**Kick-off: thin wing servo**

An operator of uncrewed survey gliders needs a thin servo that lies flat inside the wing and moves an aileron or flap. Its crews fly, maintain and repair the aircraft themselves. A worn drive must therefore be replaceable at a field bench with hand tools and no soldering.

**Performance, at 7.4 V**
- Hold 0.118 N m in service, which is 1.2 kg on a 10 mm horn.
- Give 0.78 N m against a blocked surface, without breaking.
- Turn 60° in 0.14 s unloaded, over 180° of travel.
- Lost motion at the output: 0.5° at most, because slack surfaces flutter.

**Fit**
- The wing pocket is 48 mm wide, 50 mm long and 11 mm deep between the skins. It must hold everything but the horn and the lead.
- Mass: 35 g at most with the lead.
- Three M2.5 threads form a triangle with a 36 mm base and 34.6 mm height. Their seats stand 4.5 mm above the lower skin. The output points away from the single screw.
- Horns have the 25-tooth spline of the 5 mm class and an M2.5 centre screw.

**Supply and command**
- 6.0 to 8.4 V through a three-pole JR plug, from an outlet fused at 2 A.
- Command pulse of 500 to 2,500 µs.

**Environment**
- A closed, dry wing.

**Making**
- 3,000 a year. This is a premium product: the operator pays for precision and for easy repair, though not for waste.
- We are a small precision machining and gear shop. We hob nothing finer than module 0.3, and can neither shape nor roll teeth. Bores under 3 mm can be reamed but not honed.

## Design

Z runs along the output from the case's base, X across the width and Y through the thickness.

**1. What a blocked surface does**

Stall is the limit load: 0.78 N m on a 10 mm horn is 78 N. Service load is 15% of that. The speed asks for 60° / 0.14 s = 429°/s, or 71 rpm.

**2. A motor as thick as the case**

The seats and skins allow a body 10 mm thick with 0.5 mm free on each side. A round motor behind 0.8 mm walls would be only 9.4 mm across even if the case filled all 11 mm. That is 69 mm² of section. A flat-sided N30 brushed motor, 12 mm across and 9.9 over its flats, has about 103 mm². I take the N30 and let its flats show through a window in each broad face. The price is an unsealed case, which a dry wing allows.

The motor gives 21,000 rpm unloaded, and 4.9 mN m at 1.7 A stalled. On 8.4 V it would stall at 1.9 A and put 0.94 N m on the output. The board therefore limits it to 1.6 A, or 4.6 mN m.

**3. Five meshes on two pins**

With 5% drag, steady speed allows a ratio of 21,000 × 0.95 / 71.4 = 279. Torque needs about 273 at an assumed efficiency of 0.62. Tooth pairs 7:19, 8:29, 8:28, 9:27 and 11:29 give 272.

Four meshes would need a mean step of 4.06. An 8-tooth pinion would then want a wheel of about 32 teeth, 9.6 mm at the pitch line, and the gear room is 8.8 wide.

Motor and output stand 15.25 mm apart. Three equal centres of 5.08 would drive wheel B (4.23 tip radius) into the output's stem (1.68). I use 3.9, 5.35 and 6.0, which leaves 0.09 mm there.

**4. Teeth that grow towards the output**

All gear teeth are module 0.3, the finest hob, at 25°. Tooth forces on the wheels at stall, from motor to output, are about 4, 9, 28, 80 and 179 N (the last is 0.78 N m / 4.35 mm). Wheel faces are 0.6, 0.8, 0.8, 1.7 and 2.8 mm.

The last mesh carries 179 / (2.8 × 0.3) = 213 MPa before any tooth-form factor, so plastic is out. Wheel A is phosphor bronze. Wheel B and the motor pinion are 42CrMo4. The other gears are case-hardened 16MnCr5.

Each compound gear is a pinion with its lower teeth ground down and a wheel pressed on them, so both sets of teeth can be hobbed right through. These gears run greased on hardened pins of 1.2 and 1.5 mm. The pins are pressed into the top case, and the deck steadies their feet.

**5. The output and its bearings**

The upper bearing is 5 × 8 × 2.5. A case screw's recess comes within 4.42 mm of the axis, so a 9 mm bearing would break through; the 8 mm seat keeps 0.43 mm of wall. The lower bearing is 3 × 7 × 2, centred 9.1 mm below.

- Tooth load on the upper bearing: 179 / cos 25° × 6.25 / 9.1 = 136 N.
- Horn load on it: 78 × 12.5 / 9.1 = 107 N.
- Worst sum: 243 N, against a static rating of 130 N.

A blocked surface may therefore dent the races. This stays open: a second MR85ZZ beside it would fit the pocket's spare length and, if both share the load evenly, make 260 N.

Shaft and last wheel are one piece. The spline is too fine for our hobs, and we can't shape or roll it, so the shaft is metal injection moulded. The wheel is then hobbed and the journals ground.

**6. Three cases, split where the work is**

The middle case is a deck: gears above, motor, sensor and board below. All three cases are milled from 6061-T6. Casting would need three dies at this volume, and the seats would still have to be machined. Walls are 0.6 mm beside the gears, 0.4 beside the output wheel and 0.8 beside the board.

Two spigots align top and middle. The one at the motor end is 3 mm high and enters before the pins reach the deck.

The lugs are 2 mm thick and centred, so either face can sit on the frame. With the horn pointing at it, a side lug takes about 86 N: 86 × 3 / (8 × 2² / 6) = 48 MPa at its root.

**7. Sensing and electronics**

A potentiometer sits directly under the output, so it reads the surface and not the gear play. Its 1.2 mm plastic blade is 0.02 tight in the shaft's slot: no lost motion as drawn, no glue. Blade and slot still need limits that keep it so.

The 12 × 16 mm board stands beside the motor, screwed to a post of the middle case. Motor, sensor and board all hang on that case, so their five wires stay soldered when the gearbox is opened. The three-core lead, about 200 mm long, leaves through a rubber grommet. No wire crosses a moving joint.

**Making**

- Cases: milled, the middle one also anodised, with bearing and pin seats cut from one side in one set-up.
- Pinions A to D: turned, reamed undersize, hobbed, case-hardened; wheel seats ground. With the wheels pressed on, an outside shop hones the bores to 0.001 to 0.003 mm over the pin's size. The shallow case keeps them close to size until then, so there is little to hone.
- Wheels A and B: turned, reamed, hobbed. Wheels C and D: turned, hobbed, hardened, bores ground.
- Motor pinion: turned from pre-hardened bar, reamed, hobbed.
- Grommet: compression moulded NBR. Insulating films: die-cut from self-adhesive sheet. Control board: FR4, placed and reflowed.
- Bought: motor, potentiometer, bearings, pins, screws, plug.

**Assembly, upside down in the top case**

1. Press in the upper bearing and both pins; insert the output shaft.
2. Press the wheels on their pinions and have the bores honed; drop the washed gears D, C, B and A on the pins, with grease.
3. Press the pinion on the motor and the lower bearing into the middle case. Fit the motor with one M1.4 screw; pin 1 stands by the other hole.
4. Lower the middle case on; fit potentiometer and board; solder the five wires; program.
5. Slide the grommet up the lead. Stick the films in the bottom case and slide it over motor and board.
6. Drive four M1.6 × 20 screws from the top, crimp the plug, set centre and end points.

**Service**

With the four screws out and the servo upside down, the middle and bottom cases lift off together and leave pins, gears A to D and output shaft in the top case. The lower journal and the sensor blade are push fits and slide apart. The pins are pressed into blind seats, so they are replaced together with the top case. A new motor needs two solder joints, and a new potentiometer three. We therefore supply the middle case as a spare, with lower bearing, motor, pinion, potentiometer, board, grommet, lead and plug fitted, wired and programmed. The crew moves the bottom case over to it and puts the output at mid-travel, where its slot meets the spare's blade. It then drives the four screws and sets centre and end points again.

**Check against the brief**

- Holding 0.118 N m: met on torque, at 0.118 N m / (272 × 0.62) = 0.7 mN m, of the motor's 4.6 mN m. Heating is to be tested.
- 0.78 N m at 7.4 V: to be tested. On paper 4.6 mN m × 272 × 0.62 = 0.78, with no reserve, and the efficiency is assumed. At 6.0 V it falls to about 0.67. If the efficiency is lower, the current limit or the motor must change.
- Surviving a blocked surface: to be tested once the upper bearing is changed. Flank pressure in the last mesh is estimated at 2,350 MPa, close to the limit of hardened steel, and the upper bearing is at 1.9 times its rating. The moulded steel's own limit must be confirmed, or the last wheel widened. The motor's heat, 1.6² × 7.4 / 1.7 = 11 W, needs a cut-back in the controller's program.
- 60° in 0.14 s: missed on paper. At 73 rpm it takes 0.137 s, which assumes 5% drag, and starting the rotor adds about ½ × 3.6 g × (3.8 mm)² × 2,200 rad/s / 4.9 mN m = 12 ms. The motor needs a faster winding, at more current for the same torque, and then the test.
- 180° of travel on a pulse of 500 to 2,500 µs: to be tested, as the controller's program is still to be written. The sensor covers 220°. There is no hard stop, so only the electronics limit the travel.
- Lost motion of 0.5°: to be tested. Bores that are only reamed can have 0.026 mm of play. The last mesh alone would then give (0.010 + 0.026) / 4.35 rad = 0.47°, and all five an estimated 1.0°; even at 0.010 mm of play they would give about 0.53°. A slack aileron can cost the aircraft, so pinions A to D are honed outside, as we can't hone them. Bores up to 0.003 mm over size, on h4 pins up to 0.003 under, have at most 0.006 mm of play. At the slope between the two estimates that gives 0.53 − 0.004 × 0.47 / 0.016 = 0.41°. Errors of teeth and centres and the play of the output's bearings come on top and may together take 0.09°, or 0.007 mm at the output's teeth, so it is to be measured. Normal play in the upper bearing can alone be 0.013 mm before pressing, so a closer class must be ordered and the centres given limits. The honing makes the gears dearer.
- Pocket: met, 42 × 45 × 10 mm over lugs and spline, in 48 × 50 × 11.
- Mass: met, 29.1 g plus about 2 g of wire and grease, of 35 g.
- Frame, horn and plug: met, with lug holes on 36 × 34.6 mm, their seats 0.5 + 4 = 4.5 mm above the skin, a 25-tooth spline of 4.9 mm tapped M2.5, and three JR poles at 2.54 mm.
- 6.0 to 8.4 V from a 2 A outlet: to be tested. The motor limit of 1.6 A plus about 20 mA for the logic would fit, but the limit depends on the same program.
- Dry wing: met. Windows and shaft hole are open, so it must stay dry.
- Drive replaced without soldering: met. Gears A to D and output shaft are replaced singly, and the pins and upper bearing with a new top case. The motor with its pinion and the potentiometer have soldered wires, so they come with the wired spare middle case, as does the lower bearing.
- Cost: not costed. Milling, moulding and honing are to be priced at 3,000 a year before release.

design.py (build123d, millimetres) builds the pieces and their assembly, and ends with product, the parts list, where each made piece names the folder of its shop programs. Its other words: bodies: what moves as one, the first standing still; joins: how the copies of a body hold; joints: a tree, each at 0 in the pose drawn; couples: gears, screws, belts and cables; cables: drawn only; order: each copy with the way it comes from, and how far; show: about six seconds of the product at work; stands: false if it is held, hung or bolted down; mounted: what a wall, door or bench holds; yearly: how many are made in a year; spec: the ratings, loads, sizes and flows of such a product; drives: what moves each axis; tools: tool points with their payload; tolerances: datums, sizes and fits that matter, by piece. Part 1 of 2:

FILE: design.py
"""Thin metal wing servo, 30 x 10 x 35 mm: brushed motor, five spur meshes (272:1), potentiometer feedback.

The servo's own frame: Z along the output shaft from the base, X from the shaft end to the motor end, Y through the thickness.
"""
import math
from collections import namedtuple

from build123d import *


# Case
WIDTH, THICK, CORNER_R = 30, 10, 1
BOTTOM_H, MIDDLE_H, TOP_H = 18, 9.2, 8
SPLIT = BOTTOM_H + MIDDLE_H
HEIGHT = SPLIT + TOP_H
EDGE = 0.25  # chamfer of outer edges and lug holes
NOTCH_W, NOTCH_H = 2.4, 4.9  # cable opening
LEAD_IN, GEAR_EDGE = 0.3, 0.1  # chamfer of pockets, seats and spigots
CUTTER_REACH = 1.6  # the chamfer mill's tip runs this far inside a pocket
ROOM_W, GEAR_ROOM_W = 8.4, 8.8  # between the broad walls, round the board and round the gears

# Lugs, for three M2.5 screws
LUG_T, LUG_R, LUG_HOLE = 2, 1.5, 3
LUG_SPAN, LUG_PITCH = 42, 36
LUG_ROOT = 2.1  # the chamfer of the lugs' sides stops this far from the case
FOOT_W, FOOT_L, FOOT_HOLE_AT, FOOT_FILLET = 10, 6.2, 3.4, 0.2

# Case screws, M1.6
SCREW_D, SCREW_L, SCREW_HEAD_D, SCREW_HEAD_H = 1.6, 20, 3, 1.3
SCREW_PITCH = 0.35
SCREW_X, SCREW_Y = 13.5, 3.5
SCREW_HOLE = 1.7
SCREW_TAP_DEPTH, SCREW_DRILL_DEPTH = 5.3, 6.2
RECESS_R, RECESS_DEPTH = 1.6, 1.7
CORNERS = [(sx * SCREW_X, sy * SCREW_Y) for sx, sy in ((1, 1), (-1, 1), (-1, -1), (1, -1))]

# Motor, N30 size
MOTOR_X, MOTOR_FACE = 6.65, 23.9
MOTOR_D, MOTOR_FLATS, MOTOR_L, CAP_T = 12, 9.9, 20, 1.2
CAP_KEY_W, CAP_KEY_H, CAN_NOTCH_H = 1.6, 1.1, 1.4
STAMP_PITCH, STAMP_L, STAMP_W, STAMP_DEPTH, STAMP_AT = 4.3, 6, 0.5, 0.3, 8.9
CAN_EDGE_R, CAN_BLEND_R = 0.4, 1.5
CAN_WALL, CAN_FRONT = 0.5, 1.5  # the front is as thick as its tapped holes are deep
BOSS_D, BOSS_H, REAR_BOSS_H = 4, 0.6, 1
ROTOR_SHAFT_D, ROTOR_SHAFT_OUT, ROTOR_D, ROTOR_SLOT, COMMUTATOR_D = 1, 2.3, 7.6, 1, 2
MAGNET_BORE, MAGNET_L, MAGNET_W, MAGNET_AT = 8, 12, 7, 3
TERMINAL_X, TERMINAL_L, TERMINAL_W, TERMINAL_T = 4.4, 1.6, 1.2, 0.2
MOTOR_SCREW_D, MOTOR_SCREW_PITCH, MOTOR_SCREW_L, MOTOR_SCREW_HEAD_D, MOTOR_SCREW_HEAD_H = 1.4, 0.3, 2, 2, 0.5
MOTOR_SCREW_HOLE, MOTOR_SCREW_BORE, MOTOR_SCREW_GRIP = 1.5, 2.2, 0.7
MOTOR_HOLE_PITCH = 7.2  # two tapped holes on the long axis
MOTOR_HOLES = [(s * MOTOR_HOLE_PITCH / 2, 0) for s in (1, -1)]
MOTOR_SCREW_X = MOTOR_X + MOTOR_HOLE_PITCH / 2  # boss and pocket locate the motor; one screw holds it, as pin 1 stands by the other hole
MOTOR_POCKET_D, POCKET_LEAD_ARC = 12.1, 80  # its lead-ins stop short of the windows
WINDOW_W, WINDOW_SILL = 7.3, 3.8

# Gear train: teeth, profile shift, addendum in modules, and what is taken off each tooth for backlash
# The fast meshes have the module of the slow ones, as the finest hob is 0.3
MODULE, PRESSURE_ANGLE, ROOT_FILLET = 0.3, 25, 0.09  # the last is the height of the round root
BACKLASH, FAST_BACKLASH = 0.005, 0.015  # the first two meshes run freer: little of their play reaches the output
Teeth = namedtuple("Teeth", "count shift addendum backlash")
MOTOR_PINION, WHEEL_A = Teeth(7, 0.5, 0.8, FAST_BACKLASH), Teeth(19, -0.5, 1, FAST_BACKLASH)
PINION_A, WHEEL_B = Teeth(8, 0.7, 0.75, FAST_BACKLASH), Teeth(29, -1.306, 0.9, FAST_BACKLASH)
PINION_B, WHEEL_C = Teeth(8, 0.8, 0.73, BACKLASH), Teeth(28, -0.963, 1.06, BACKLASH)
PINION_C, WHEEL_D = Teeth(9, 0.6, 0.83, BACKLASH), Teeth(27, -0.763, 1, BACKLASH)
PINION_D, OUTPUT_GEAR = Teeth(11, 0.65, 0.86, BACKLASH), Teeth(29, -0.65, 1, BACKLASH)
MOTOR_CENTRES, PIN_CENTRES, OUTPUT_CENTRES = 3.9, 5.35, 6


def tip_d(t):
    return round(MODULE * (t.count + 2 * (t.shift + t.addendum)), 2)


PIN_1_X = MOTOR_X - MOTOR_CENTRES
PIN_2_X = PIN_1_X - PIN_CENTRES
OUTPUT_X = PIN_2_X - OUTPUT_CENTRES

# Fits, on the diameter
# The gears' bores are reamed undersize before their shallow case, and honed outside with the wheels on, as the shop hones no bore under 3 mm
RUNNING, SLIP = 0.002, 0.01  # a gear on its pin, at most 0.006 with the limits of both, which with the backlash leaves 0.4 degrees at the output; a pin in the deck
PRESS = 0.01  # wheels, pins and bearings; the motor pinion too, whose tough steel gives by 0.4% as it goes on
BLADE_PRESS = 0.02  # the potentiometer's plastic blade in the output shaft's slot: a push fit without lost motion
UNIT_PLAY = 0.03  # inside motor, bearings and potentiometer

# Limits of the gears' fits, under and over the drawn diameter
SEAT_LIMITS, RUNNING_LIMITS = [0, 0.005], [-0.001, 0.001]  # a pinion's ground seat; its bore, honed with the wheel on
FAST_BORE_LIMITS, TIGHT_BORE_LIMITS = [0, 0.005], [-0.003, 0.002]  # wheels A and B; wheels C and D, and the motor pinion on its h5 shaft

# Levels of the train
DECK, UPPER_DECK = 24.6, 25.35
GEAR_C_Z, GEAR_D_Z, OUTPUT_GEAR_Z = 26.4, 27.35, 29.2
LOW_CEILING, CEILING = 29.3, 32.2
END_FLOAT, END_PLAY = 0.1, 0.1  # of the gears on a pin; of the output shaft, whose chain of sizes scatters by 0.06
SHOULDER_Z = CEILING - END_PLAY
# A gear pin is pressed into the top case, up to the end of its blind seat, and steadied by the deck; floor and ceiling bound its gears
Pin = namedtuple("Pin", "x d length chamfer top floor ceiling")
PIN_1 = Pin(PIN_1_X, 1.2, 8, 0.15, 32, DECK, LOW_CEILING)
PIN_2 = Pin(PIN_2_X, 1.5, 11, LEAD_IN, 34.2, UPPER_DECK, CEILING)
PINS = [PIN_1, PIN_2]
PIN_ROOM = 0.2  # under a pin's foot; the first pin's hole goes through the deck
# A compound gear: its pin, wheel teeth, pinion teeth, the wheel's bore and face, the thrust nose under it, length in all
Gear = namedtuple("Gear", "pin wheel pinion seat face nose length")
GEAR_A = Gear(PIN_1, WHEEL_A, PINION_A, 2.7, 0.6, 0.1, GEAR_C_Z - DECK)
GEAR_B = Gear(PIN_2, WHEEL_B, PINION_B, 2.7, 0.8, 0.1, GEAR_D_Z - UPPER_DECK)
GEAR_C = Gear(PIN_1, WHEEL_C, PINION_C, 3, 0.8, 0, LOW_CEILING - END_FLOAT - GEAR_C_Z)
GEAR_D = Gear(PIN_2, WHEEL_D, PINION_D, 3.6, 1.7, 0, CEILING - END_FLOAT - GEAR_D_Z)
NOSE_D, TOOTH_LEAD = 2.1, 0.15  # the teeth of a pinion are chamfered at the end that slides into mesh
MOTOR_PINION_L = 1.6

# Output
UPPER_BEARING, LOWER_BEARING = (5, 8, 2.5), (3, 7, 2)  # MR85ZZ, the largest that clears the screw recesses, and 683, open: bore, outside, width
UPPER_SEAT_D, LOWER_SEAT_D = UPPER_BEARING[1] - PRESS, LOWER_BEARING[1] - PRESS
SHAFT_HOLE, SPLINE_TOP, SPLINE_L, SPLINE_CHAMFER = 5.6, 38.8, 3.9, 0.5
SPLINE_D, SPLINE_TEETH, SPLINE_DEPTH, SPLINE_GAP = 4.9, 25, 0.3, 0.52  # 25T servo spline of the 5 mm class
HORN_THREAD, HORN_PITCH, HORN_TAP_DEPTH, HORN_DRILL_DEPTH, HORN_SINK = 2.5, 0.45, 4.5, 5.3, 2.8  # M2.5 horn screw
OUTPUT_FACE, OUTPUT_SHOULDER_D, STEM_D = 2.8, 5.7, 3.35
TAIL_D, TAIL_Z, SLOT_DEPTH = 2.8, 21.9, 1.8
LEDGE_HOLE, RING_RELIEF_D, RING_RELIEF_DEPTH = 5.8, 7.2, 0.1  # both ledges bear on the outer ring alone

# Rooms in the cases
GEAR_ROOM_D, GEAR_ROOM_END = 9.2, 8.9  # round the output gear; centre of the far end
HIGH_ROOM_END = 0.4  # the bridge that holds pin 1 begins here
WELL_FROM, WELL_TO, LOW_WELL_D = -8.1, 7.3, 6.4  # centres of the round ends; round wheel A
SPIGOT_FROM, SPIGOT_H, PILOT_H, SPIGOT_PLAY = 10.5, 1.8, 3, 0.02  # the spigot at the motor end is the pilot: it enters before the pins do
PAD_FROM, PAD_TO, PAD_W, PAD_H = -1.2, 0.6, 1.6, 1
CAVITY_FROM, CAVITY_TO, CAVITY_R, FLOOR = -12.4, 12, 2.1, 0.8
NOTCH_KEY_D, NOTCH_KEY_X = 3, -13.5

# Potentiometer
POT_D, POT_H, POT_TOP, POT_PLAY = 8, 3.2, 21.7, 0.1
POT_EAR_AT, POT_EAR_TURN, POT_EAR_W, POT_EAR_T, POT_EAR_ROOM = 5.7, -25, 3.4, 0.8, 3.6
POT_SHAFT_D, POT_BLADE_T, POT_BLADE_H = 2, 1.2, 1.8
POT_LUG_PITCH, POT_LUG_Y, POT_LUG_L, POT_LUG_W, POT_LUG_T = 1.8, -3, 1.4, 0.8, 0.3
POT_TAP_DEPTH, POT_DRILL_DEPTH = 2.8, 3.4
SHORT_SCREW_L = 3  # M1.6, for potentiometer and board
SLOT_W = POT_BLADE_T - BLADE_PRESS
POT_BASE = POT_TOP - POT_H
POT_SEAT = POT_BASE + POT_EAR_T
POT_EAR_X, POT_EAR_Y = (POT_EAR_AT * f(math.radians(POT_EAR_TURN)) for f in (math.cos, math.sin))

# Board and insulation. The board is screwed to a post of the middle case, with its top edge against that case
BOARD_W, BOARD_H, BOARD_T, BOARD_R = 12, 16, 0.8, 0.5
BOARD_X, BOARD_Y, BOARD_Z = -5.6, 1.8, BOTTOM_H - BOARD_H / 2  # Y: its underside, on the post
BOARD_TOP = BOARD_Y - BOARD_T
POST_X, POST_W, POST_H, BOARD_SCREW_Z = -1.7, 3.6, 4.4, 15.4
POT_WIRE_Z, MOTOR_WIRE_X, MOTOR_WIRE_Z = 11.6, -6, (6.9, 3.9)
LEAD_HOLE_X, LEAD_HOLE_Z, LEAD_HOLE_PITCH = -6.4, 15.1, 1.5
FILM_W, FILM_H, FILM_T, FILM_R, FILM_X, FILM_Z = 10, 12, 0.1, 0.5, -5, 7.3

# Lead: three AWG 26 cores, through a grommet in the cable opening, to a JR plug of 2.54 mm pitch for 0.64 mm square pins
CORE_D, LEAD_Z = 1.2, BOTTOM_H - NOTCH_H / 2
SQUEEZE, FLANGE_W, FLANGE_T = 0.1, 4, 0.7  # the grommet is this much larger than the opening, and its slot smaller than the lead
PLUG_L, PLUG_W, PLUG_T, PLUG_KEY, PLUG_PITCH = 14, 7.9, 2.7, 0.7, 2.54
PLUG_CELL, PLUG_MOUTH, PLUG_NOSE, PLUG_PIN, CRIMP_L = 1.8, 1, 1, 0.64, 2
PLUG_AT = (LUG_SPAN / 2 - PLUG_T / 2, -24, -2)

UP = (Align.CENTER, Align.CENTER, Align.MIN)
DOWN = (Align.CENTER, Align.CENTER, Align.MAX)


def tooth_outline(t):
    """Involute teeth, the first centred on +X."""
    angle, pitch_r = math.radians(PRESSURE_ANGLE), MODULE * t.count / 2
    base_r, root_r, tip_r = pitch_r * math.cos(angle), pitch_r + MODULE * (t.shift - 1.25), tip_d(t) / 2
    thickness = MODULE * (math.pi / 2 + 2 * t.shift * math.tan(angle)) - t.backlash
    start_r, step = max(base_r, root_r + ROOT_FILLET), 2 * math.pi / t.count
    radial = start_r - root_r - ROOT_FILLET > FAST_BACKLASH  # a straight flank under the base circle

    def half(r):
        roll = math.acos(min(base_r / r, 1))
        return thickness / (2 * pitch_r) + math.tan(angle) - angle - math.tan(roll) + roll

    def turned(points, by):
        return [(r * math.cos(a + by), r * math.sin(a + by)) for r, a in points]

    rising = [(r, -half(r)) for r in (start_r + (tip_r - start_r) * f for f in (0, 0.15, 0.5, 1))]
    falling = [(r, -a) for r, a in reversed(rising)]
    land = [rising[-1], (tip_r, 0), falling[0]]
    foot_r, foot = root_r + ROOT_FILLET if radial else start_r, half(start_r)
    root = [(foot_r, foot), (root_r, step / 2), (foot_r, step - foot)]
    edges = []
    for a in (k * step for k in range(t.count)):
        edges += [Spline(*turned(rising, a)), ThreePointArc(*turned(land, a)), Spline(*turned(falling, a)), ThreePointArc(*turned(root, a))]
        if radial:
            edges += [Line(*turned([(foot_r, side), (start_r, side)], a)) for side in (-foot, foot)]
    with BuildSketch() as outline:
        make_face([edge for curve in edges for edge in curve.edges()])
    return outline.sketch


def half_section(*points):
    """A closed outline of (radius, z) points, to be revolved about Z."""
    with BuildSketch(Plane.XZ) as section:
        with BuildLine():
            Polyline(*points, close=True)
        make_face()
    return section.sketch


def round_ended(x0, x1, width, z):
    """An oblong at height z, with its end centres at x0 and x1."""
    with BuildSketch(Plane.XY.offset(z)) as oblong:
        with Locations(((x0 + x1) / 2, 0)):
            SlotCenterToCenter(x1 - x0, width)
    return oblong.sketch


def rim(part, z, radius, x=0):
    """The circular edge of that radius at height z."""
    return part.edges().filter_by(GeomType.CIRCLE).filter_by(lambda e: abs(e.radius - radius) < 1e-4 and (e.arc_center - Vector(x, 0, z)).length < 1e-4)


def motor_lead_ins(z, way):
    """What the chamfer mill takes from both ends of the motor pocket's mouth, which lies at z and looks up (way 1) or down (-1)."""
    path_r, size = MOTOR_POCKET_D / 2 - CUTTER_REACH, CUTTER_REACH + LEAD_IN
    with BuildPart() as cut:
        for start in (-POCKET_LEAD_ARC / 2, 180 - POCKET_LEAD_ARC / 2):
            revolve(Rot(0, 0, start) * half_section((path_r, z), (path_r + size, z), (path_r, z - way * size)), Axis.Z, POCKET_LEAD_ARC)
    return Pos(MOTOR_X, 0) * cut.part


def ear_outline(width, x=0):
    """The potentiometer's ear, or its room, from the axis at x."""
    with BuildSketch() as ear:
        with Locations((x + POT_EAR_X / 2, POT_EAR_Y / 2)):
            SlotCenterToCenter(POT_EAR_AT, width, rotation=POT_EAR_TURN)
    return ear.sketch


def make_top_case():
    """Gear cover with the two side lugs. Origin: middle of the face that meets the middle case."""
    with BuildPart() as top:
        with BuildSketch(Plane.XZ):
            with Locations((0, TOP_H / 2)):
                RectangleRounded(LUG_SPAN, TOP_H, LUG_R)
                with GridLocations(LUG_PITCH, 0, 2, 1):
                    Circle(LUG_HOLE / 2, mode=Mode.SUBTRACT)
        extrude(amount=LUG_T / 2, both=True)
        chamfer(top.faces().filter_by(Plane.XZ).edges(), EDGE)
        Box(WIDTH + 2 * LUG_ROOT, LUG_T, 2 * EDGE, align=UP)
        with BuildSketch():
            RectangleRounded(WIDTH, THICK, CORNER_R)
        extrude(amount=TOP_H)
        # Corner recesses and screw holes
        recesses = GridLocations(2 * (SCREW_X + RECESS_R), 2 * (SCREW_Y + RECESS_R), 2, 2)
        with BuildSketch(Plane.XY.offset(TOP_H)):
            with recesses:
                RectangleRounded(4 * RECESS_R, 4 * RECESS_R, RECESS_R)
        extrude(amount=-RECESS_DEPTH, mode=Mode.SUBTRACT)
        with Locations(*CORNERS):
            Hole(SCREW_HOLE / 2)
        # The top's chamfer runs along both faces, round the recesses and out to the lugs
        chamfer([e for e in top.edges().filter_by(Axis.X).group_by(Axis.Z)[-1] if abs(e.center().Y) > THICK / 2 - EDGE], EDGE)
        with BuildSketch(Plane.XY.offset(TOP_H)):
            with recesses:
                RectangleRounded(4 * RECESS_R + 2 * EDGE, 4 * RECESS_R + 2 * EDGE, RECESS_R + EDGE)
        extrude(amount=-EDGE, taper=45, mode=Mode.SUBTRACT)
        with BuildSketch(Plane.XY.offset(TOP_H)):
            with GridLocations(WIDTH + LUG_ROOT, LUG_T + LUG_ROOT, 2, 2):
                Rectangle(LUG_ROOT + 2 * EDGE, LUG_ROOT + 2 * EDGE)
        extrude(amount=-EDGE, taper=45, mode=Mode.SUBTRACT)
        # Gear room, with a bridge left for pin 1
        extrude(round_ended(OUTPUT_X, GEAR_ROOM_END, GEAR_ROOM_W, 0), amount=LOW_CEILING - SPLIT, mode=Mode.SUBTRACT)
        extrude(round_ended(OUTPUT_X, HIGH_ROOM_END - GEAR_ROOM_W / 2, GEAR_ROOM_W, 0), amount=CEILING - SPLIT, mode=Mode.SUBTRACT)
        with Locations((GEAR_ROOM_END, 0)):
            Cylinder(GEAR_ROOM_W / 2, CEILING - SPLIT, align=UP, mode=Mode.SUBTRACT)
        with Locations((OUTPUT_X, 0)):
            Cylinder(GEAR_ROOM_D / 2, CEILING - SPLIT, align=UP, mode=Mode.SUBTRACT)
            Cylinder(UPPER_SEAT_D / 2, CEILING + UPPER_BEARING[2] - SPLIT, align=UP, mode=Mode.SUBTRACT)
            Cylinder(RING_RELIEF_D / 2, CEILING + UPPER_BEARING[2] + RING_RELIEF_DEPTH - SPLIT, align=UP, mode=Mode.SUBTRACT)
            Hole(SHAFT_HOLE / 2)
        chamfer(rim(top, CEILING - SPLIT, UPPER_SEAT_D / 2, OUTPUT_X), GEAR_EDGE)
        # Pin seats
        for pin in PINS:
            with Locations((pin.x, 0)):
                Cylinder((pin.d - PRESS) / 2, pin.top - SPLIT, align=UP, mode=Mode.SUBTRACT)
            chamfer(rim(top, pin.ceiling - SPLIT, (pin.d - PRESS) / 2, pin.x), GEAR_EDGE)
    return top.part


def make_middle_case():
    """Gear deck, with motor, potentiometer and board under it. Origin: middle of the face that meets the bottom case."""
    deck, upper_deck, motor_face, pad_out = DECK - BOTTOM_H, UPPER_DECK - BOTTOM_H, MOTOR_FACE - BOTTOM_H, ROOM_W / 2 - SPIGOT_PLAY
    with BuildPart() as middle:
        with BuildSketch():
            RectangleRounded(WIDTH, THICK, CORNER_R)
        extrude(amount=MIDDLE_H)
        # Spigots for the top case
        for x, d, height in ((OUTPUT_X, GEAR_ROOM_D, SPIGOT_H), (GEAR_ROOM_END, GEAR_ROOM_W, PILOT_H)):
            with BuildSketch(Plane.XY.offset(MIDDLE_H)):
                with Locations((x, 0)):
                    Circle(d / 2 - SPIGOT_PLAY)
                Rectangle(2 * SPIGOT_FROM, THICK, mode=Mode.SUBTRACT)
            extrude(amount=height)
            chamfer(rim(middle, MIDDLE_H + height, d / 2 - SPIGOT_PLAY, x), LEAD_IN)
        # The board's post and a pad opposite it locate the bottom case
        with Locations(((PAD_FROM + PAD_TO) / 2, PAD_W / 2 - pad_out)):
            Box(PAD_TO - PAD_FROM, PAD_W, PAD_H, align=DOWN)
        chamfer(middle.edges().group_by(Axis.Z)[0].sort_by(Axis.Y)[0], LEAD_IN)
        with Locations((POST_X, (BOARD_Y + pad_out) / 2)):
            Box(POST_W, pad_out - BOARD_Y, POST_H, align=DOWN)
        chamfer(middle.edges().group_by(Axis.Z)[0].sort_by(Axis.Y)[-1], LEAD_IN)
        with Locations(Plane.XZ * Pos(POST_X, BOARD_SCREW_Z - BOTTOM_H)):
            Hole(SCREW_D / 2)
        # Gear wells, bearing seat and the holes that steady the pins
        extrude(round_ended(WELL_FROM, WELL_TO, GEAR_ROOM_W, upper_deck), amount=MIDDLE_H, mode=Mode.SUBTRACT)
        with Locations((PIN_1_X, 0, deck)):
            Cylinder(LOW_WELL_D / 2, MIDDLE_H, align=UP, mode=Mode.SUBTRACT)
        with Locations((OUTPUT_X, 0, upper_deck)):
            Cylinder(LOWER_SEAT_D / 2, LOWER_BEARING[2], align=DOWN, mode=Mode.SUBTRACT)
            Cylinder(LEDGE_HOLE / 2, upper_deck, align=DOWN, mode=Mode.SUBTRACT)
        chamfer(rim(middle, upper_deck, LOWER_SEAT_D / 2, OUTPUT_X), LEAD_IN)
        for pin in PINS:
            with Locations((pin.x, 0, pin.top - pin.length - PIN_ROOM - BOTTOM_H)):
                Cylinder((pin.d + SLIP) / 2, MIDDLE_H, align=UP, mode=Mode.SUBTRACT)
            chamfer(rim(middle, pin.floor - BOTTOM_H, (pin.d + SLIP) / 2, pin.x), GEAR_EDGE)
        # Motor pocket, which breaks through both faces as the windows
        with BuildSketch():
            with Locations((MOTOR_X, 0)):
                Circle(MOTOR_POCKET_D / 2)
                Rectangle(WINDOW_W, THICK)
        extrude(amount=motor_face, mode=Mode.SUBTRACT)
        add(motor_lead_ins(0, -1), mode=Mode.SUBTRACT)
        with Locations((MOTOR_X, 0, upper_deck)):
            Hole(BOSS_D / 2, upper_deck)
        chamfer(rim(middle, motor_face, BOSS_D / 2, MOTOR_X), GEAR_EDGE)
        with Locations((MOTOR_SCREW_X, 0, upper_deck)):
            CounterBoreHole(MOTOR_SCREW_HOLE / 2, MOTOR_SCREW_BORE / 2, upper_deck - motor_face - MOTOR_SCREW_GRIP, upper_deck)
        # Potentiometer pocket, with the seat and the thread for its ear
        with Locations((OUTPUT_X, 0)):
            Cylinder((POT_D + POT_PLAY) / 2, POT_TOP + POT_PLAY - BOTTOM_H, align=UP, mode=Mode.SUBTRACT)
        chamfer(rim(middle, 0, (POT_D + POT_PLAY) / 2, OUTPUT_X), LEAD_IN)
        extrude(ear_outline(POT_EAR_ROOM, OUTPUT_X), amount=POT_SEAT - BOTTOM_H, mode=Mode.SUBTRACT)
        with Locations((OUTPUT_X + POT_EAR_X, POT_EAR_Y, POT_SEAT - BOTTOM_H)):
            Cylinder(SCREW_D / 2, POT_TAP_DEPTH, align=UP, mode=Mode.SUBTRACT)
            Cylinder((SCREW_D - SCREW_PITCH) / 2, POT_DRILL_DEPTH, align=UP, mode=Mode.SUBTRACT)
        with Locations(*CORNERS):
            Hole(SCREW_HOLE / 2)
    return middle.part


def make_bottom_case():
    """Cup for the board and the motor's tail, with the third lug. Origin: middle of the base."""
    with BuildPart() as bottom:
        with BuildSketch(Plane.XZ) as foot:
            Rectangle(FOOT_W, FOOT_L, align=(Align.CENTER, Align.MAX))
            fillet(foot.vertices().group_by(Axis.Y)[0], LUG_R)
            with Locations((0, -FOOT_HOLE_AT)):
                Circle(LUG_HOLE / 2, mode=Mode.SUBTRACT)
        extrude(amount=LUG_T / 2, both=True)
        chamfer([e for e in bottom.faces().filter_by(Plane.XZ).edges() if e.center().Z < -EDGE], EDGE)
        with GridLocations(FOOT_W - 2 * EDGE, 0, 2, 1):
            Box(2 * EDGE, LUG_T, LUG_ROOT, align=DOWN)
        with BuildSketch():
            RectangleRounded(WIDTH, THICK, CORNER_R)
        extrude(amount=BOTTOM_H)
        base = bottom.faces().filter_by(Plane.XY).sort_by_distance((WIDTH / 4, 0, 0))[0]
        chamfer(base.outer_wire().edges(), EDGE)
        base = bottom.faces().filter_by(Plane.XY).sort_by_distance((WIDTH / 4, 0, 0))[0]
        fillet(base.inner_wires()[0].edges(), FOOT_FILLET)
        # Cavity
        with BuildSketch(Plane.XY.offset(FLOOR)):
            with Locations(((CAVITY_FROM + CAVITY_TO) / 2, 0)):
                RectangleRounded(CAVITY_TO - CAVITY_FROM, ROOM_W, CAVITY_R)
        extrude(amount=BOTTOM_H, mode=Mode.SUBTRACT)
        # Motor pocket and windows
        with BuildSketch(Plane.XY.offset(WINDOW_SILL)):
            with Locations((MOTOR_X, 0)):
                Circle(MOTOR_POCKET_D / 2)
                Rectangle(WINDOW_W, THICK)
        extrude(amount=BOTTOM_H, mode=Mode.SUBTRACT)
        add(motor_lead_ins(BOTTOM_H, 1), mode=Mode.SUBTRACT)
        # Cable opening; the round in its middle keys the grommet
        with BuildSketch(Plane.XY.offset(BOTTOM_H)):
            with Locations((NOTCH_KEY_X, 0)):
                Rectangle(2 * NOTCH_KEY_D, NOTCH_W)
                Circle(NOTCH_KEY_D / 2)
        extrude(amount=-NOTCH_H, mode=Mode.SUBTRACT)
        with Locations(*[(x, y, BOTTOM_H) for x, y in CORNERS]):
            Hole(SCREW_D / 2, SCREW_TAP_DEPTH)
            Hole((SCREW_D - SCREW_PITCH) / 2, SCREW_DRILL_DEPTH)
    return bottom.part


def pinion_blank(gear):
    """(radius, z) from the underside to the shoulder: thrust nose, lead-in, and the seat of the wheel."""
    seat_r, shoulder = (gear.seat + PRESS) / 2, gear.nose + gear.face
    nose = [(NOSE_D / 2, 0), (NOSE_D / 2, gear.nose)] if gear.nose else []
    return [*nose, (seat_r - GEAR_EDGE, gear.nose), (seat_r, gear.nose + GEAR_EDGE), (seat_r, shoulder)]


def pinion_cuts(teeth, length, bore):
    """Two sections: the chamfer of the teeth at the top, and the bore with a lead-in at each end."""
    tip_r, mouth_r = tip_d(teeth) / 2, bore / 2 + GEAR_EDGE
    return [half_section((tip_r - TOOTH_LEAD, length), (tip_r + TOOTH_LEAD, length), (tip_r + TOOTH_LEAD, length - 2 * TOOTH_LEAD)),
            half_section((0, 0), (mouth_r, 0), (bore / 2, GEAR_EDGE), (bore / 2, length - GEAR_EDGE), (mouth_r, length), (0, length))]


def compound_pinion(gear):
    """At the lower end the teeth are ground down to a press fit in the wheel. Origin: underside."""
    outside = tip_d(gear.pinion)
    with BuildPart() as pinion:
        extrude(tooth_outline(gear.pinion), amount=gear.length)
        revolve(half_section(*pinion_blank(gear), (outside, gear.nose + gear.face), (outside, 0)), Axis.Z, mode=Mode.SUBTRACT)
        for section in pinion_cuts(gear.pinion, gear.length, gear.pin.d + RUNNING):
            revolve(section, Axis.Z, mode=Mode.SUBTRACT)
    return pinion.part


def compound_wheel(gear):
    """Origin: underside."""
    with BuildPart() as wheel:
        extrude(tooth_outline(gear.wheel), amount=gear.face)
        with Locations((0, 0, gear.face)):
            CounterSinkHole(gear.seat / 2, gear.seat / 2 + GEAR_EDGE, gear.face, 90)
    return wheel.part


def make_pinion_a():
    return compound_pinion(GEAR_A)


def make_pinion_b():
    return compound_pinion(GEAR_B)


def make_pinion_c():
    return compound_pinion(GEAR_C)


def make_pinion_d():
    return compound_pinion(GEAR_D)


def make_wheel_a():
    return compound_wheel(GEAR_A)


def make_wheel_b():
    return compound_wheel(GEAR_B)


def make_wheel_c():
    return compound_wheel(GEAR_C)


def make_wheel_d():
    return compound_wheel(GEAR_D)


def make_motor_pinion():
    with BuildPart() as pinion:
        extrude(tooth_outline(MOTOR_PINION), amount=MOTOR_PINION_L)
        for section in pinion_cuts(MOTOR_PINION, MOTOR_PINION_L, ROTOR_SHAFT_D - PRESS):
            revolve(section, Axis.Z, mode=Mode.SUBTRACT)
    return pinion.part


def spline_outline(z):
    with BuildSketch(Plane.XY.offset(z)) as outline:
        Circle(SPLINE_D / 2)
        with PolarLocations(SPLINE_D / 2, SPLINE_TEETH):
            Polygon((-SPLINE_DEPTH, 0), (0, -SPLINE_GAP / 2), (0, SPLINE_GAP / 2), align=None, mode=Mode.SUBTRACT)
    return outline.sketch


def output_blank(stock=0, draft=0):
    """Spline, two journals, and a tail for the potentiometer. stock: on the ground faces; draft: of the stem. Origin: the tail's end."""
    journal, stem, gear, shoulder, spline, top = (z - TAIL_Z for z in (
        UPPER_DECK - LOWER_BEARING[2], UPPER_DECK - stock, OUTPUT_GEAR_Z, SHOULDER_Z + stock, SPLINE_TOP - SPLINE_L, SPLINE_TOP))
    lower_r, stem_r, upper_r = (d / 2 + stock for d in (LOWER_BEARING[0], STEM_D, UPPER_BEARING[0]))
    tail_r, tip_r, stem_top_r = TAIL_D / 2, SPLINE_D / 2, stem_r + (gear - stem) * math.tan(math.radians(draft))
    with BuildPart() as shaft:
        extrude(spline_outline(spline), amount=SPLINE_L)
        revolve(half_section((tip_r - SPLINE_CHAMFER, top), (tip_r + SPLINE_CHAMFER, top), (tip_r + SPLINE_CHAMFER, top - 2 * SPLINE_CHAMFER)), Axis.Z, mode=Mode.SUBTRACT)
        revolve(half_section((0, 0), (tail_r - GEAR_EDGE, 0), (tail_r, GEAR_EDGE), (tail_r, journal - 2 * GEAR_EDGE), (lower_r, journal), (lower_r, stem),
                             (stem_r, stem), (stem_top_r, gear), (OUTPUT_SHOULDER_D / 2, gear), (OUTPUT_SHOULDER_D / 2, shoulder), (upper_r, shoulder),
                             (upper_r, spline - 2 * GEAR_EDGE), (tip_r + 2 * PRESS, spline), (0, spline)), Axis.Z)
    return shaft.part


def make_output_shaft():
    """Shaft and last wheel in one piece, tapped for the horn's screw and slotted for the potentiometer's blade."""
    # Moulded from powder, not turned, as the shop can neither shape nor roll the spline
    with BuildPart() as shaft:
        add(output_blank())
        extrude(Plane.XY.offset(OUTPUT_GEAR_Z - TAIL_Z) * tooth_outline(OUTPUT_GEAR), amount=OUTPUT_FACE)
        with Locations((0, 0, SPLINE_TOP - TAIL_Z)):
            CounterSinkHole(HORN_THREAD / 2, HORN_SINK / 2, HORN_TAP_DEPTH, 90)
            Hole((HORN_THREAD - HORN_PITCH) / 2, HORN_DRILL_DEPTH)
        with BuildSketch(Plane.YZ):
            Polygon((0, 0), (SLOT_W / 2 + GEAR_EDGE, 0), (SLOT_W / 2, GEAR_EDGE), (SLOT_W / 2, SLOT_DEPTH), (0, SLOT_DEPTH), align=None)
            mirror(about=Plane.YZ)
        extrude(amount=TAIL_D, both=True, mode=Mode.SUBTRACT)
    return shaft.part


def make_board():
    with BuildPart() as board:
        with BuildSketch():
            RectangleRounded(BOARD_W, BOARD_H, BOARD_R)
            with Locations((POST_X - BOARD_X, BOARD_SCREW_Z - BOARD_Z)):
                Circle(SCREW_HOLE / 2, mode=Mode.SUBTRACT)
        extrude(amount=BOARD_T)
    return board.part


def make_film():
    with BuildPart() as film:
        with BuildSketch():
            RectangleRounded(FILM_W, FILM_H, FILM_R)
        extrude(amount=FILM_T)
    return film.part


def motor_outline(inset, z):
    with BuildSketch(Plane.XY.offset(z)) as outline:
        Circle(MOTOR_D / 2 - inset)
        Rectangle(2 * MOTOR_D, MOTOR_FLATS - 2 * inset, mode=Mode.INTERSECT)
        fillet(outline.vertices().filter_by(lambda v: abs(v.Y) > 1), CAN_BLEND_R - inset)
    return outline.sketch


def cap_key(z):
    """The end cap's key, which lies in a notch of one flat."""
    with BuildSketch(Plane.XY.offset(z)) as key:
        with Locations((0, (MOTOR_FLATS - CAN_WALL) / 2)):
            Rectangle(CAP_KEY_W, CAN_WALL)
    return key.sketch


def make_motor_can():
    """Origin of all the motor's parts: middle of its front face."""
    # Brushes, bushes and windings are left out
    mouth = CAP_T - MOTOR_L
    with BuildPart() as can:
        extrude(motor_outline(0, mouth), amount=-mouth)
        fillet(can.edges().group_by(Axis.Z)[-1], CAN_EDGE_R)
        extrude(motor_outline(CAN_WALL, mouth), amount=-mouth - CAN_FRONT, mode=Mode.SUBTRACT)
        extrude(cap_key(mouth), amount=CAN_NOTCH_H, mode=Mode.SUBTRACT)
        Cylinder((BOSS_D - 2 * SLIP) / 2, BOSS_H, align=UP)
        chamfer(can.edges().group_by(Axis.Z)[-1], GEAR_EDGE)
        Hole((ROTOR_SHAFT_D + UNIT_PLAY) / 2)
        with Locations(*MOTOR_HOLES):
            Hole(MOTOR_SCREW_D / 2, CAN_FRONT)
        # Stampings that stop the magnets
        for side in (1, -1):
            with BuildSketch(Plane.XZ.offset(side * MOTOR_FLATS / 2)):
                with Locations((0, -STAMP_AT)), GridLocations(STAMP_PITCH, 0, 2, 1):
                    SlotOverall(STAMP_L, STAMP_W, rotation=90)
            extrude(amount=-side * STAMP_DEPTH, mode=Mode.SUBTRACT)
    return can.part


def make_motor_cap():
    # The rear boss is open, so that an anvil backs the shaft while the pinion is pressed on
    with BuildPart() as cap:
        extrude(motor_outline(0, -MOTOR_L), amount=CAP_T)
        chamfer(cap.edges().group_by(Axis.Z)[0], EDGE)
        extrude(motor_outline(CAN_WALL, CAP_T - MOTOR_L), amount=CAP_KEY_H)
        extrude(cap_key(CAP_T - MOTOR_L), amount=CAP_KEY_H)
        with Locations((0, 0, -MOTOR_L)):
            Cylinder(BOSS_D / 2, REAR_BOSS_H, align=DOWN)
            Hole((ROTOR_SHAFT_D + UNIT_PLAY) / 2)
            with GridLocations(2 * TERMINAL_X, 0, 2, 1):
                Box(TERMINAL_W, TERMINAL_T, 2 * CAP_T, align=UP, mode=Mode.SUBTRACT)
    return cap.part


def make_motor_terminal():
    with BuildPart() as terminal:
        with Locations((TERMINAL_X, 0, -MOTOR_L - TERMINAL_L)):
            Box(TERMINAL_W, TERMINAL_T, TERMINAL_L + CAP_T + CAP_KEY_H, align=UP)
    return terminal.part


def make_motor_magnet():
    with BuildPart() as magnet:
        with BuildSketch(Plane.XY.offset(-MAGNET_AT)):
            Circle(MOTOR_D / 2 - CAN_WALL)
            Circle(MAGNET_BORE / 2, mode=Mode.SUBTRACT)
            Rectangle(MOTOR_D, MAGNET_W, align=(Align.MIN, Align.CENTER), mode=Mode.INTERSECT)
        extrude(amount=-MAGNET_L)
    return magnet.part


def make_motor_rotor():
    """Shaft, three-pole armature and commutator."""
    with BuildPart() as rotor:
        with Locations((0, 0, ROTOR_SHAFT_OUT)):
            Cylinder(ROTOR_SHAFT_D / 2, ROTOR_SHAFT_OUT + MOTOR_L - END_FLOAT, align=DOWN)
        chamfer(rotor.edges().group_by(Axis.Z)[-1], GEAR_EDGE)
        with BuildSketch(Plane.XY.offset(-MAGNET_AT)):
            Circle(ROTOR_D / 2)
            with PolarLocations(ROTOR_D / 2, 3):
                Rectangle(ROTOR_D / 2, ROTOR_SLOT, mode=Mode.SUBTRACT)
        extrude(amount=-MAGNET_L)
        with Locations((0, 0, -CAN_FRONT - END_FLOAT)):
            Cylinder(COMMUTATOR_D / 2, MOTOR_L - CAN_FRONT - CAP_T - CAP_KEY_H - 2 * END_FLOAT, align=DOWN)
    return rotor.part


def make_pot_body():
    """Origin: middle of its underside."""
    with BuildPart() as pot:
        Cylinder(POT_D / 2, POT_H, align=UP)
        chamfer(pot.edges().group_by(Axis.Z)[-1], LEAD_IN)
        extrude(ear_outline(POT_EAR_W), amount=POT_EAR_T)
        with Locations((POT_EAR_X, POT_EAR_Y)):
            Hole(SCREW_HOLE / 2)
        with Locations((0, 0, POT_H)):
            Hole((POT_SHAFT_D + UNIT_PLAY) / 2, POT_H - POT_EAR_T)
        with Locations((0, POT_LUG_Y)), GridLocations(POT_LUG_PITCH, 0, 3, 1):
            Box(POT_LUG_W, POT_LUG_T, POT_LUG_L, align=DOWN)
    return pot.part


def make_pot_shaft():
    with BuildPart() as shaft:
        with Locations((0, 0, POT_EAR_T)):
            Cylinder(POT_SHAFT_D / 2, POT_H - POT_EAR_T + POT_BLADE_H, align=UP)
        with Locations((0, 0, POT_H + END_FLOAT)), GridLocations(0, POT_BLADE_T + POT_SHAFT_D, 1, 2):
            Box(2 * POT_SHAFT_D, POT_SHAFT_D, POT_H, align=UP, mode=Mode.SUBTRACT)
        chamfer(shaft.edges().group_by(Axis.Z)[-1].filter_by(Axis.X), EDGE)
    return shaft.part


def make_grommet():
    """Squeezed in the cable opening, where it grips the lead; its flange takes a pull. Origin: middle of its outer face, which looks to -X."""
    wall, width, height = WIDTH / 2 + CAVITY_FROM, NOTCH_W + SQUEEZE, NOTCH_H + SQUEEZE
    with BuildPart() as grommet:
        Box(wall, width, height, align=(Align.MIN, Align.CENTER, Align.CENTER))
        with Locations((NOTCH_KEY_X + WIDTH / 2, 0)):
            Cylinder((NOTCH_KEY_D - SQUEEZE) / 2, height)
        chamfer(grommet.edges().group_by(Axis.Z)[0].filter_by(Axis.Y, reverse=True), LEAD_IN)
        with BuildSketch(Plane.YZ.offset(wall)):
            with Locations((0, -FLANGE_T / 2)):
                RectangleRounded(FLANGE_W, height + FLANGE_T, FLANGE_T)
        extrude(amount=FLANGE_T)
        with BuildSketch(Plane.YZ):
            SlotOverall(3 * CORE_D - SQUEEZE, CORE_D - SQUEEZE, rotation=90)
        extrude(amount=wall + FLANGE_T, mode=Mode.SUBTRACT)
    return grommet.part


def make_plug_housing():
    """Two bevelled edges key it in the receiver. Origin: middle of its rear face; the mouth looks to +Z."""
    poles = GridLocations(0, PLUG_PITCH, 1, 3)
    with BuildPart() as housing:
        Box(PLUG_T, PLUG_W, PLUG_L, align=UP)
        chamfer(housing.edges().filter_by(Axis.Z).group_by(Axis.X)[-1], PLUG_KEY)
        with poles:
            Box(PLUG_MOUTH, PLUG_MOUTH, PLUG_L, align=UP, mode=Mode.SUBTRACT)
            Box(PLUG_CELL, PLUG_CELL, PLUG_L - PLUG_NOSE, align=UP, mode=Mode.SUBTRACT)
    return housing.part


def make_plug_contact():
    """Origin: on the housing's rear face."""
    # Its lance and the spring leaves inside it are left out
    with BuildPart() as contact:
        with Locations((0, 0, CRIMP_L)):
            Box(PLUG_CELL, PLUG_CELL, PLUG_L - PLUG_NOSE - CRIMP_L, align=UP)
        with Locations((0, 0, PLUG_L / 2)):
            Box(PLUG_PIN, PLUG_PIN, PLUG_L, align=UP, mode=Mode.SUBTRACT)
    return contact.part


def bearing_ring(size, outer):
    # The outer ring takes in the room of balls and cage
    bore, outside, width = size
    third = (outside - bore) / 6
    with BuildPart() as ring:
        with BuildSketch():
            Circle(outside / 2 if outer else bore / 2 + third)
            Circle(bore / 2 + third + UNIT_PLAY if outer else bore / 2, mode=Mode.SUBTRACT)
        extrude(amount=width)
        seat = (outside if outer else bore) / 2
        chamfer(rim(ring, 0, seat) + rim(ring, width, seat), GEAR_EDGE)
    return ring.part


def make_gear_pin(size):
    with BuildPart() as pin:
        Cylinder(size.d / 2, size.length, align=DOWN)
        chamfer(pin.edges().filter_by(GeomType.CIRCLE), size.chamfer)
    return pin.part


def cross_recess(span, depth, top):
    """One wing of a cross recess, in a plane through the axis."""
    return half_section((-span / 2, top), (span / 2, top), (span / 6, top - depth), (-span / 6, top - depth))


def pan_screw(d, length, head_d, head_h):
    """Origin: under the head."""
    with BuildPart() as screw:
        with BuildSketch(Plane.XZ):
            with BuildLine():
                Polyline((0, head_h), (0, -length), (d / 2 - EDGE, -length), (d / 2, EDGE - length), (d / 2, 0), (head_d / 2, 0), (head_d / 2, head_h / 3))
                EllipticalCenterArc((0, head_h / 3), head_d / 2, 2 * head_h / 3, start_angle=0, arc_size=90)
            make_face()
        revolve(axis=Axis.Z)
        for turn in (0, 90):
            extrude(Rot(0, 0, turn) * cross_recess(0.75 * head_d, 0.8 * head_h, head_h), amount=0.15 * d, both=True, mode=Mode.SUBTRACT)
        with BuildSketch(Plane.XY.offset(head_h)):
            RegularPolygon(0.3 * head_d, 4)
        extrude(amount=-0.7 * head_h, taper=20, mode=Mode.SUBTRACT)
    return screw.part


def make_case_screw():
    return pan_screw(SCREW_D, SCREW_L, SCREW_HEAD_D, SCREW_HEAD_H)


def make_short_screw():
    return pan_screw(SCREW_D, SHORT_SCREW_L, SCREW_HEAD_D, SCREW_HEAD_H)


def make_motor_screw():
    return pan_screw(MOTOR_SCREW_D, MOTOR_SCREW_L, MOTOR_SCREW_HEAD_D, MOTOR_SCREW_HEAD_H)


POSE = Location(Plane((0, 0, LUG_SPAN / 2), x_dir=(0, 0, -1), z_dir=(-1, 0, 0)))


def at(x, y, z, turn=0):
    """A place in the servo's frame, turned about its Z."""
    return POSE * Location((x, y, z), (0, 0, turn))


def point(x, y, z):
    return [round(v, 3) for v in at(x, y, z).position]


def way(x, y, z):
    """A direction in the servo's frame."""
    return [-z, -y, -x]


def gap_first(wheel):
    """The turn that brings a tooth gap to +X."""
    return 180 / wheel.count

if __name__ == "__main__":
    case_screw, magnet, terminal = make_case_screw(), make_motor_magnet(), make_motor_terminal()
    short_screw, contact, film = make_short_screw(), make_plug_contact(), make_film()
    motor, plug = at(MOTOR_X, 0, MOTOR_FACE), at(*PLUG_AT) * Rot(-90, 0, 0)
    assembly = Compound(children=[
        at(0, 0, BOTTOM_H) * make_middle_case(),  # Middle case-1
        at(0, 0, SPLIT) * make_top_case(),  # Top case-1
        at(0, 0, 0) * make_bottom_case(),  # Bottom case-1
        *[at(x, y, HEIGHT - RECESS_DEPTH, 20) * case_screw for x, y in CORNERS],  # Case screw
        motor * make_motor_can(),  # Motor can-1
        motor * make_motor_cap(),  # Motor end cap-1
        *[motor * Rot(0, 0, turn) * magnet for turn in (0, 180)],  # Motor magnet
        *[motor * Rot(0, 0, turn) * terminal for turn in (0, 180)],  # Motor terminal
        motor * make_motor_rotor(),  # Motor rotor-1
        at(MOTOR_SCREW_X, 0, MOTOR_FACE + MOTOR_SCREW_GRIP) * make_motor_screw(),  # Motor screw-1
        at(MOTOR_X, 0, MOTOR_FACE + ROTOR_SHAFT_OUT - MOTOR_PINION_L, 180) * make_motor_pinion(),  # Motor pinion-1
        at(PIN_1_X, 0, PIN_1.top) * make_gear_pin(PIN_1),  # First gear pin-1
        at(PIN_2_X, 0, PIN_2.top) * make_gear_pin(PIN_2),  # Second gear pin-1
        at(PIN_1_X, 0, DECK + GEAR_A.nose, gap_first(WHEEL_A)) * make_wheel_a(),  # Wheel A-1
        at(PIN_1_X, 0, DECK, 180) * make_pinion_a(),  # Pinion A-1
        at(PIN_2_X, 0, UPPER_DECK + GEAR_B.nose, gap_first(WHEEL_B)) * make_wheel_b(),  # Wheel B-1
        at(PIN_2_X, 0, UPPER_DECK) * make_pinion_b(),  # Pinion B-1
        at(PIN_1_X, 0, GEAR_C_Z, 180 + gap_first(WHEEL_C)) * make_wheel_c(),  # Wheel C-1
        at(PIN_1_X, 0, GEAR_C_Z, 180) * make_pinion_c(),  # Pinion C-1
        at(PIN_2_X, 0, GEAR_D_Z, gap_first(WHEEL_D)) * make_wheel_d(),  # Wheel D-1
        at(PIN_2_X, 0, GEAR_D_Z, 180) * make_pinion_d(),  # Pinion D-1
        at(OUTPUT_X, 0, TAIL_Z, gap_first(OUTPUT_GEAR)) * make_output_shaft(),  # Output shaft-1
        at(OUTPUT_X, 0, CEILING) * bearing_ring(UPPER_BEARING, True),  # Upper bearing outer ring-1
        at(OUTPUT_X, 0, CEILING) * bearing_ring(UPPER_BEARING, False),  # Upper bearing inner ring-1
        at(OUTPUT_X, 0, UPPER_DECK - LOWER_BEARING[2]) * bearing_ring(LOWER_BEARING, True),  # Lower bearing outer ring-1
        at(OUTPUT_X, 0, UPPER_DECK - LOWER_BEARING[2]) * bearing_ring(LOWER_BEARING, False),  # Lower bearing inner ring-1
        at(OUTPUT_X, 0, POT_BASE) * make_pot_body(),  # Potentiometer-1
        at(OUTPUT_X, 0, POT_BASE, gap_first(OUTPUT_GEAR)) * make_pot_shaft(),  # Potentiometer shaft-1
        at(OUTPUT_X + POT_EAR_X, POT_EAR_Y, POT_BASE) * Rot(180, 0, 0) * short_screw,  # Potentiometer screw-1
        at(BOARD_X, BOARD_Y, BOARD_Z) * Rot(90, 0, 0) * make_board(),  # Control board-1
        at(POST_X, BOARD_TOP, BOARD_SCREW_Z) * Rot(90, 0, 0) * short_screw,  # Board screw-1
        *[at(FILM_X, side * ROOM_W / 2, FILM_Z) * Rot(side * 90, 0, 0) * film for side in (1, -1)],  # Insulating film
        at(-WIDTH / 2, 0, LEAD_Z) * make_grommet(),  # Grommet-1
        plug * make_plug_housing(),  # Plug housing-1
        *[plug * Pos(0, k * PLUG_PITCH) * contact for k in (-1, 0, 1)],  # Plug contact
    ])

MOTOR = "brushed DC motor N30, 12 x 10 x 20, iron core, 7.4 V, 21000 rpm, 4.9 mN m and 1.7 A stalled"
POT = "servo potentiometer 5 kOhm, 8 mm, 220 degrees, no stop, plastic blade shaft"
PLUG = "JR servo plug, 3 poles at 2.54 mm, gilt crimp contacts, 3 A"
UPPER, LOWER = "ball bearing MR85ZZ 5x8x2.5, shielded, 130 N static", "ball bearing 683 3x7x2, open"
ALUMINIUM, BRONZE, RUBBER = "aluminium 6061-T6", "phosphor bronze", "rubber NBR"
GEAR_STEEL, TOUGH_STEEL = "case-hardening steel 16MnCr5", "alloy steel 42CrMo4"
HORN_R = 10  # where the load acts; the horn is the user's
ABOVE, BELOW = way(0, 0, 1), way(0, 0, -1)
TERMINAL_Z = MOTOR_FACE - MOTOR_L - TERMINAL_L + 0.5


def thread(male, d, pitch, start, end):
    return {"male": male, "d": d, "pitch": pitch, "from": list(start), "to": list(end)}


def hinge(name, body, x, z):
    return {"name": name, "type": "hinge", "on": "case", "moves": body, "at": point(x, 0, z), "axis": ABOVE}


def mesh(follows, drive, pinion, wheel, between):
    return {"follows": follows, "drive": drive, "ratio": -wheel.count / pinion.count, "between": between}


def wire(d, finish, *stations):
    return {"d": d, "finish": finish, "through": [["case", point(*p), way(*heading)] for p, heading in stations]}


def lead_core(k, finish):
    """From its hole in the board through the grommet to the plug; k is -1, 0 or 1 across the flat lead."""
    # The lead is about 200 mm long, and is drawn shorter
    x, y, z = PLUG_AT
    course = [((LEAD_HOLE_X, BOARD_TOP, LEAD_HOLE_Z), (-0.75, -0.65, 0), LEAD_HOLE_PITCH),
              ((CAVITY_FROM + FLANGE_T, 0, LEAD_Z), (-1, 0, 0), CORE_D), ((-WIDTH / 2, 0, LEAD_Z), (-1, 0, 0), CORE_D),
              ((-WIDTH / 2 - 5, -5, LEAD_Z), (0, -1, 0), CORE_D), ((-11, -17, z + 9), (0.7, -0.5, -0.5), CORE_D),
              ((x - 7, y - 12, z), (1, 0, 0), CORE_D), ((x, y - 4, z), (0, 1, 0), CORE_D + 0.8), ((x, y + CRIMP_L, z), (0, 1, 0), PLUG_PITCH)]
    across = lambda heading: Vector(heading).cross(Vector(0, 0, 1)).cross(Vector(heading)).normalized()
    return wire(CORE_D, finish, *[(Vector(middle) + k * pitch * across(heading), heading) for middle, heading, pitch in course])


def held_to(*faces):
    """A piece's round faces, each as (diameter, height, limits)."""
    return {"features": [{"at": [round(d / 2, 3), 0, round(z, 3)], "size": limits} for d, z, limits in faces]}


def compound_limits(letter, gear, bore_limits):
    seat, bore = (gear.seat + PRESS, gear.nose + gear.face / 2, SEAT_LIMITS), (gear.pin.d + RUNNING, gear.length / 2, RUNNING_LIMITS)
    return {f"Pinion {letter}": held_to(seat, bore), f"Wheel {letter}": held_to((gear.seat, gear.face / 2, bore_limits))}


def compound_steps(letter):
    return {"group": f"gear {letter}", "steps": [{"put": [f"Pinion {letter}-1"]}, {"put": [f"Wheel {letter}-1"], "from": BELOW, "travel": 4}]}


product = {
    "name": "Thin metal wing servo",
    "yearly": 3000,
    "pieces": {
        "Top case": {"folder": "top_case", "material": ALUMINIUM, "finish": "aluminium"},
        "Middle case": {"folder": "middle_case", "material": ALUMINIUM, "finish": "#b81d3c anodised aluminium"},
        "Bottom case": {"folder": "bottom_case", "material": ALUMINIUM, "finish": "aluminium"},
        "Output shaft": {"folder": "output_shaft", "material": GEAR_STEEL, "finish": "nickel"},
        "Motor pinion": {"folder": "motor_pinion", "material": TOUGH_STEEL, "finish": "steel"},
        **{f"Pinion {k}": {"folder": f"pinion_{k.lower()}", "material": GEAR_STEEL, "finish": "steel"} for k in "ABCD"},
        "Wheel A": {"folder": "wheel_a", "material": BRONZE, "finish": "bronze"},
        "Wheel B": {"folder": "wheel_b", "material": TOUGH_STEEL, "finish": "steel"},
        "Wheel C": {"folder": "wheel_c", "material": GEAR_STEEL, "finish": "steel"},
        "Wheel D": {"folder": "wheel_d", "material": GEAR_STEEL, "finish": "steel"},
        "Grommet": {"folder": "grommet", "material": RUBBER, "finish": "black rubber"},
        "Control board": {"folder": "control_board", "material": "FR4", "finish": "green plastic"},
        "Insulating film": {"folder": "insulating_film", "material": "PET", "finish": "#d9a032 plastic"},
        "Motor can": {"bought": MOTOR, "material": "steel", "finish": "zinc steel", "grams": 3.2,
                      "threads": [thread(False, MOTOR_SCREW_D, MOTOR_SCREW_PITCH, (x, y, 0), (x, y, -CAN_FRONT)) for x, y in MOTOR_HOLES]},
        "Motor end cap": {"bought": MOTOR, "material": "PA6-GF30", "finish": "black plastic", "grams": 0.4},
        "Motor magnet": {"bought": MOTOR, "material": "ferrite", "finish": "blackened steel", "grams": 0.9},
        "Motor terminal": {"bought": MOTOR, "material": "phosphor bronze", "finish": "brass"},
        "Motor rotor": {"bought": MOTOR, "material": "steel", "finish": "copper", "grams": 3.6},
        "Potentiometer": {"bought": POT, "material": "PBT-GF30", "finish": "black plastic", "grams": 0.5},
        "Potentiometer shaft": {"bought": POT, "material": "acetal (POM)", "finish": "black plastic", "grams": 0.02},
        "Upper bearing outer ring": {"bought": UPPER, "material": "bearing steel 100Cr6", "finish": "steel", "grams": 0.22},
        "Upper bearing inner ring": {"bought": UPPER, "material": "bearing steel 100Cr6", "finish": "steel", "grams": 0.12},
        "Lower bearing outer ring": {"bought": LOWER, "material": "bearing steel 100Cr6", "finish": "steel", "grams": 0.22},
        "Lower bearing inner ring": {"bought": LOWER, "material": "bearing steel 100Cr6", "finish": "steel", "grams": 0.1},
        "First gear pin": {"bought": "hardened ground pin 1.2x8, h4, 60 HRC", "material": "bearing steel 100Cr6", "finish": "steel", "grams": 0.07},
        "Second gear pin": {"bought": "hardened ground pin 1.5x11, h4, 60 HRC", "material": "bearing steel 100Cr6", "finish": "steel", "grams": 0.15},
        "Case screw": {"bought": "cross-recess pan head screw M1.6x20, head 3, with thread lock", "material": "steel", "finish": "nickel", "grams": 0.32,
                       "threads": [thread(True, SCREW_D, SCREW_PITCH, (0, 0, 0), (0, 0, -SCREW_L))]},
        **{name: {"bought": "cross-recess pan head screw M1.6x3, head 3, with thread lock", "material": "steel", "finish": "nickel", "grams": 0.08,
                  "threads": [thread(True, SCREW_D, SCREW_PITCH, (0, 0, 0), (0, 0, -SHORT_SCREW_L))]} for name in ("Potentiometer screw", "Board screw")},
        "Motor screw": {"bought": "cross-recess pan head screw M1.4x2, head 2, with thread lock", "material": "steel", "finish": "nickel", "grams": 0.03,
                        "threads": [thread(True, MOTOR_SCREW_D, MOTOR_SCREW_PITCH, (0, 0, 0), (0, 0, -MOTOR_SCREW_L))]},
        "Plug housing": {"bought": PLUG, "material": "PA6", "finish": "black plastic", "grams": 0.2},
        "Plug contact": {"bought": PLUG, "material": "phosphor bronze", "finish": "gold", "grams": 0.08},
    },
    "bodies": {
        "case": ["Middle case-1"],
        "output": ["Output shaft-1", "Upper bearing inner ring-1", "Lower bearing inner ring-1", "Potentiometer shaft-1"],
        **{f"gear {k}": [f"Pinion {k}-1", f"Wheel {k}-1"] for k in "DCBA"},
        "rotor": ["Motor rotor-1", "Motor pinion-1"],
    },
    "joins": [
        *[[f"Wheel {k}-1", f"Pinion {k}-1", "press"] for k in "ABCD"],
        ["Motor pinion-1", "Motor rotor-1", "press"],
        ["First gear pin-1", "Top case-1", "press"],
        ["Second gear pin-1", "Top case-1", "press"],
        ["Upper bearing outer ring-1", "Top case-1", "press"],  # the inner rings are a push fit, so the gearbox comes apart by hand
        ["Lower bearing outer ring-1", "Middle case-1", "press"],
        ["Potentiometer shaft-1", "Output shaft-1", "press"],
        *[[f"Insulating film-{k}", "Bottom case-1", "glue"] for k in (1, 2)],
    ],
    "tolerances": {
        **compound_limits("A", GEAR_A, FAST_BORE_LIMITS),
        **compound_limits("B", GEAR_B, FAST_BORE_LIMITS),
        **compound_limits("C", GEAR_C, TIGHT_BORE_LIMITS),
        **compound_limits("D", GEAR_D, TIGHT_BORE_LIMITS),
        "Motor pinion": held_to((ROTOR_SHAFT_D - PRESS, MOTOR_PINION_L / 2, TIGHT_BORE_LIMITS)),
    },
    "joints": [
        {**hinge("output", "output", OUTPUT_X, HEIGHT), "range": [-90, 90]},  # 500 to 2500 us; there is no hard stop
        hinge("gear D", "gear D", PIN_2_X, GEAR_D_Z),
        hinge("gear C", "gear C", PIN_1_X, GEAR_C_Z),
        hinge("gear B", "gear B", PIN_2_X, UPPER_DECK),
        hinge("gear A", "gear A", PIN_1_X, DECK),
        hinge("rotor", "rotor", MOTOR_X, MOTOR_FACE),
    ],
    "couples": [  # teeth, pins and bearings are greased
        mesh("gear D", "output", PINION_D, OUTPUT_GEAR, ["Pinion D-1", "Output shaft-1"]),
        mesh("gear C", "gear D", PINION_C, WHEEL_D, ["Pinion C-1", "Wheel D-1"]),
        mesh("gear B", "gear C", PINION_B, WHEEL_C, ["Pinion B-1", "Wheel C-1"]),
        mesh("gear A", "gear B", PINION_A, WHEEL_B, ["Pinion A-1", "Wheel B-1"]),
        mesh("rotor", "gear A", MOTOR_PINION, WHEEL_A, ["Motor pinion-1", "Wheel A-1"]),
    ],
    # 21000 rpm / 272, less 5% for drag = 73 rpm, 0.14 s per 60 degrees; stalled, at the limit of 1.6 A: 4.6 mN m x 272 x 0.62 = 0.78 N m
    "drives": [{"joint": "output", "by": ["Motor can-1", "Motor rotor-1"], "rated": 0.118, "peak": 0.78, "speed": 429, "brake": False}],
    "tools": [{"on": "Output shaft-1", "at": point(OUTPUT_X, HORN_R, SPLINE_TOP), "payload_kg": 1.2}],  # the rated 1.2 kgf cm
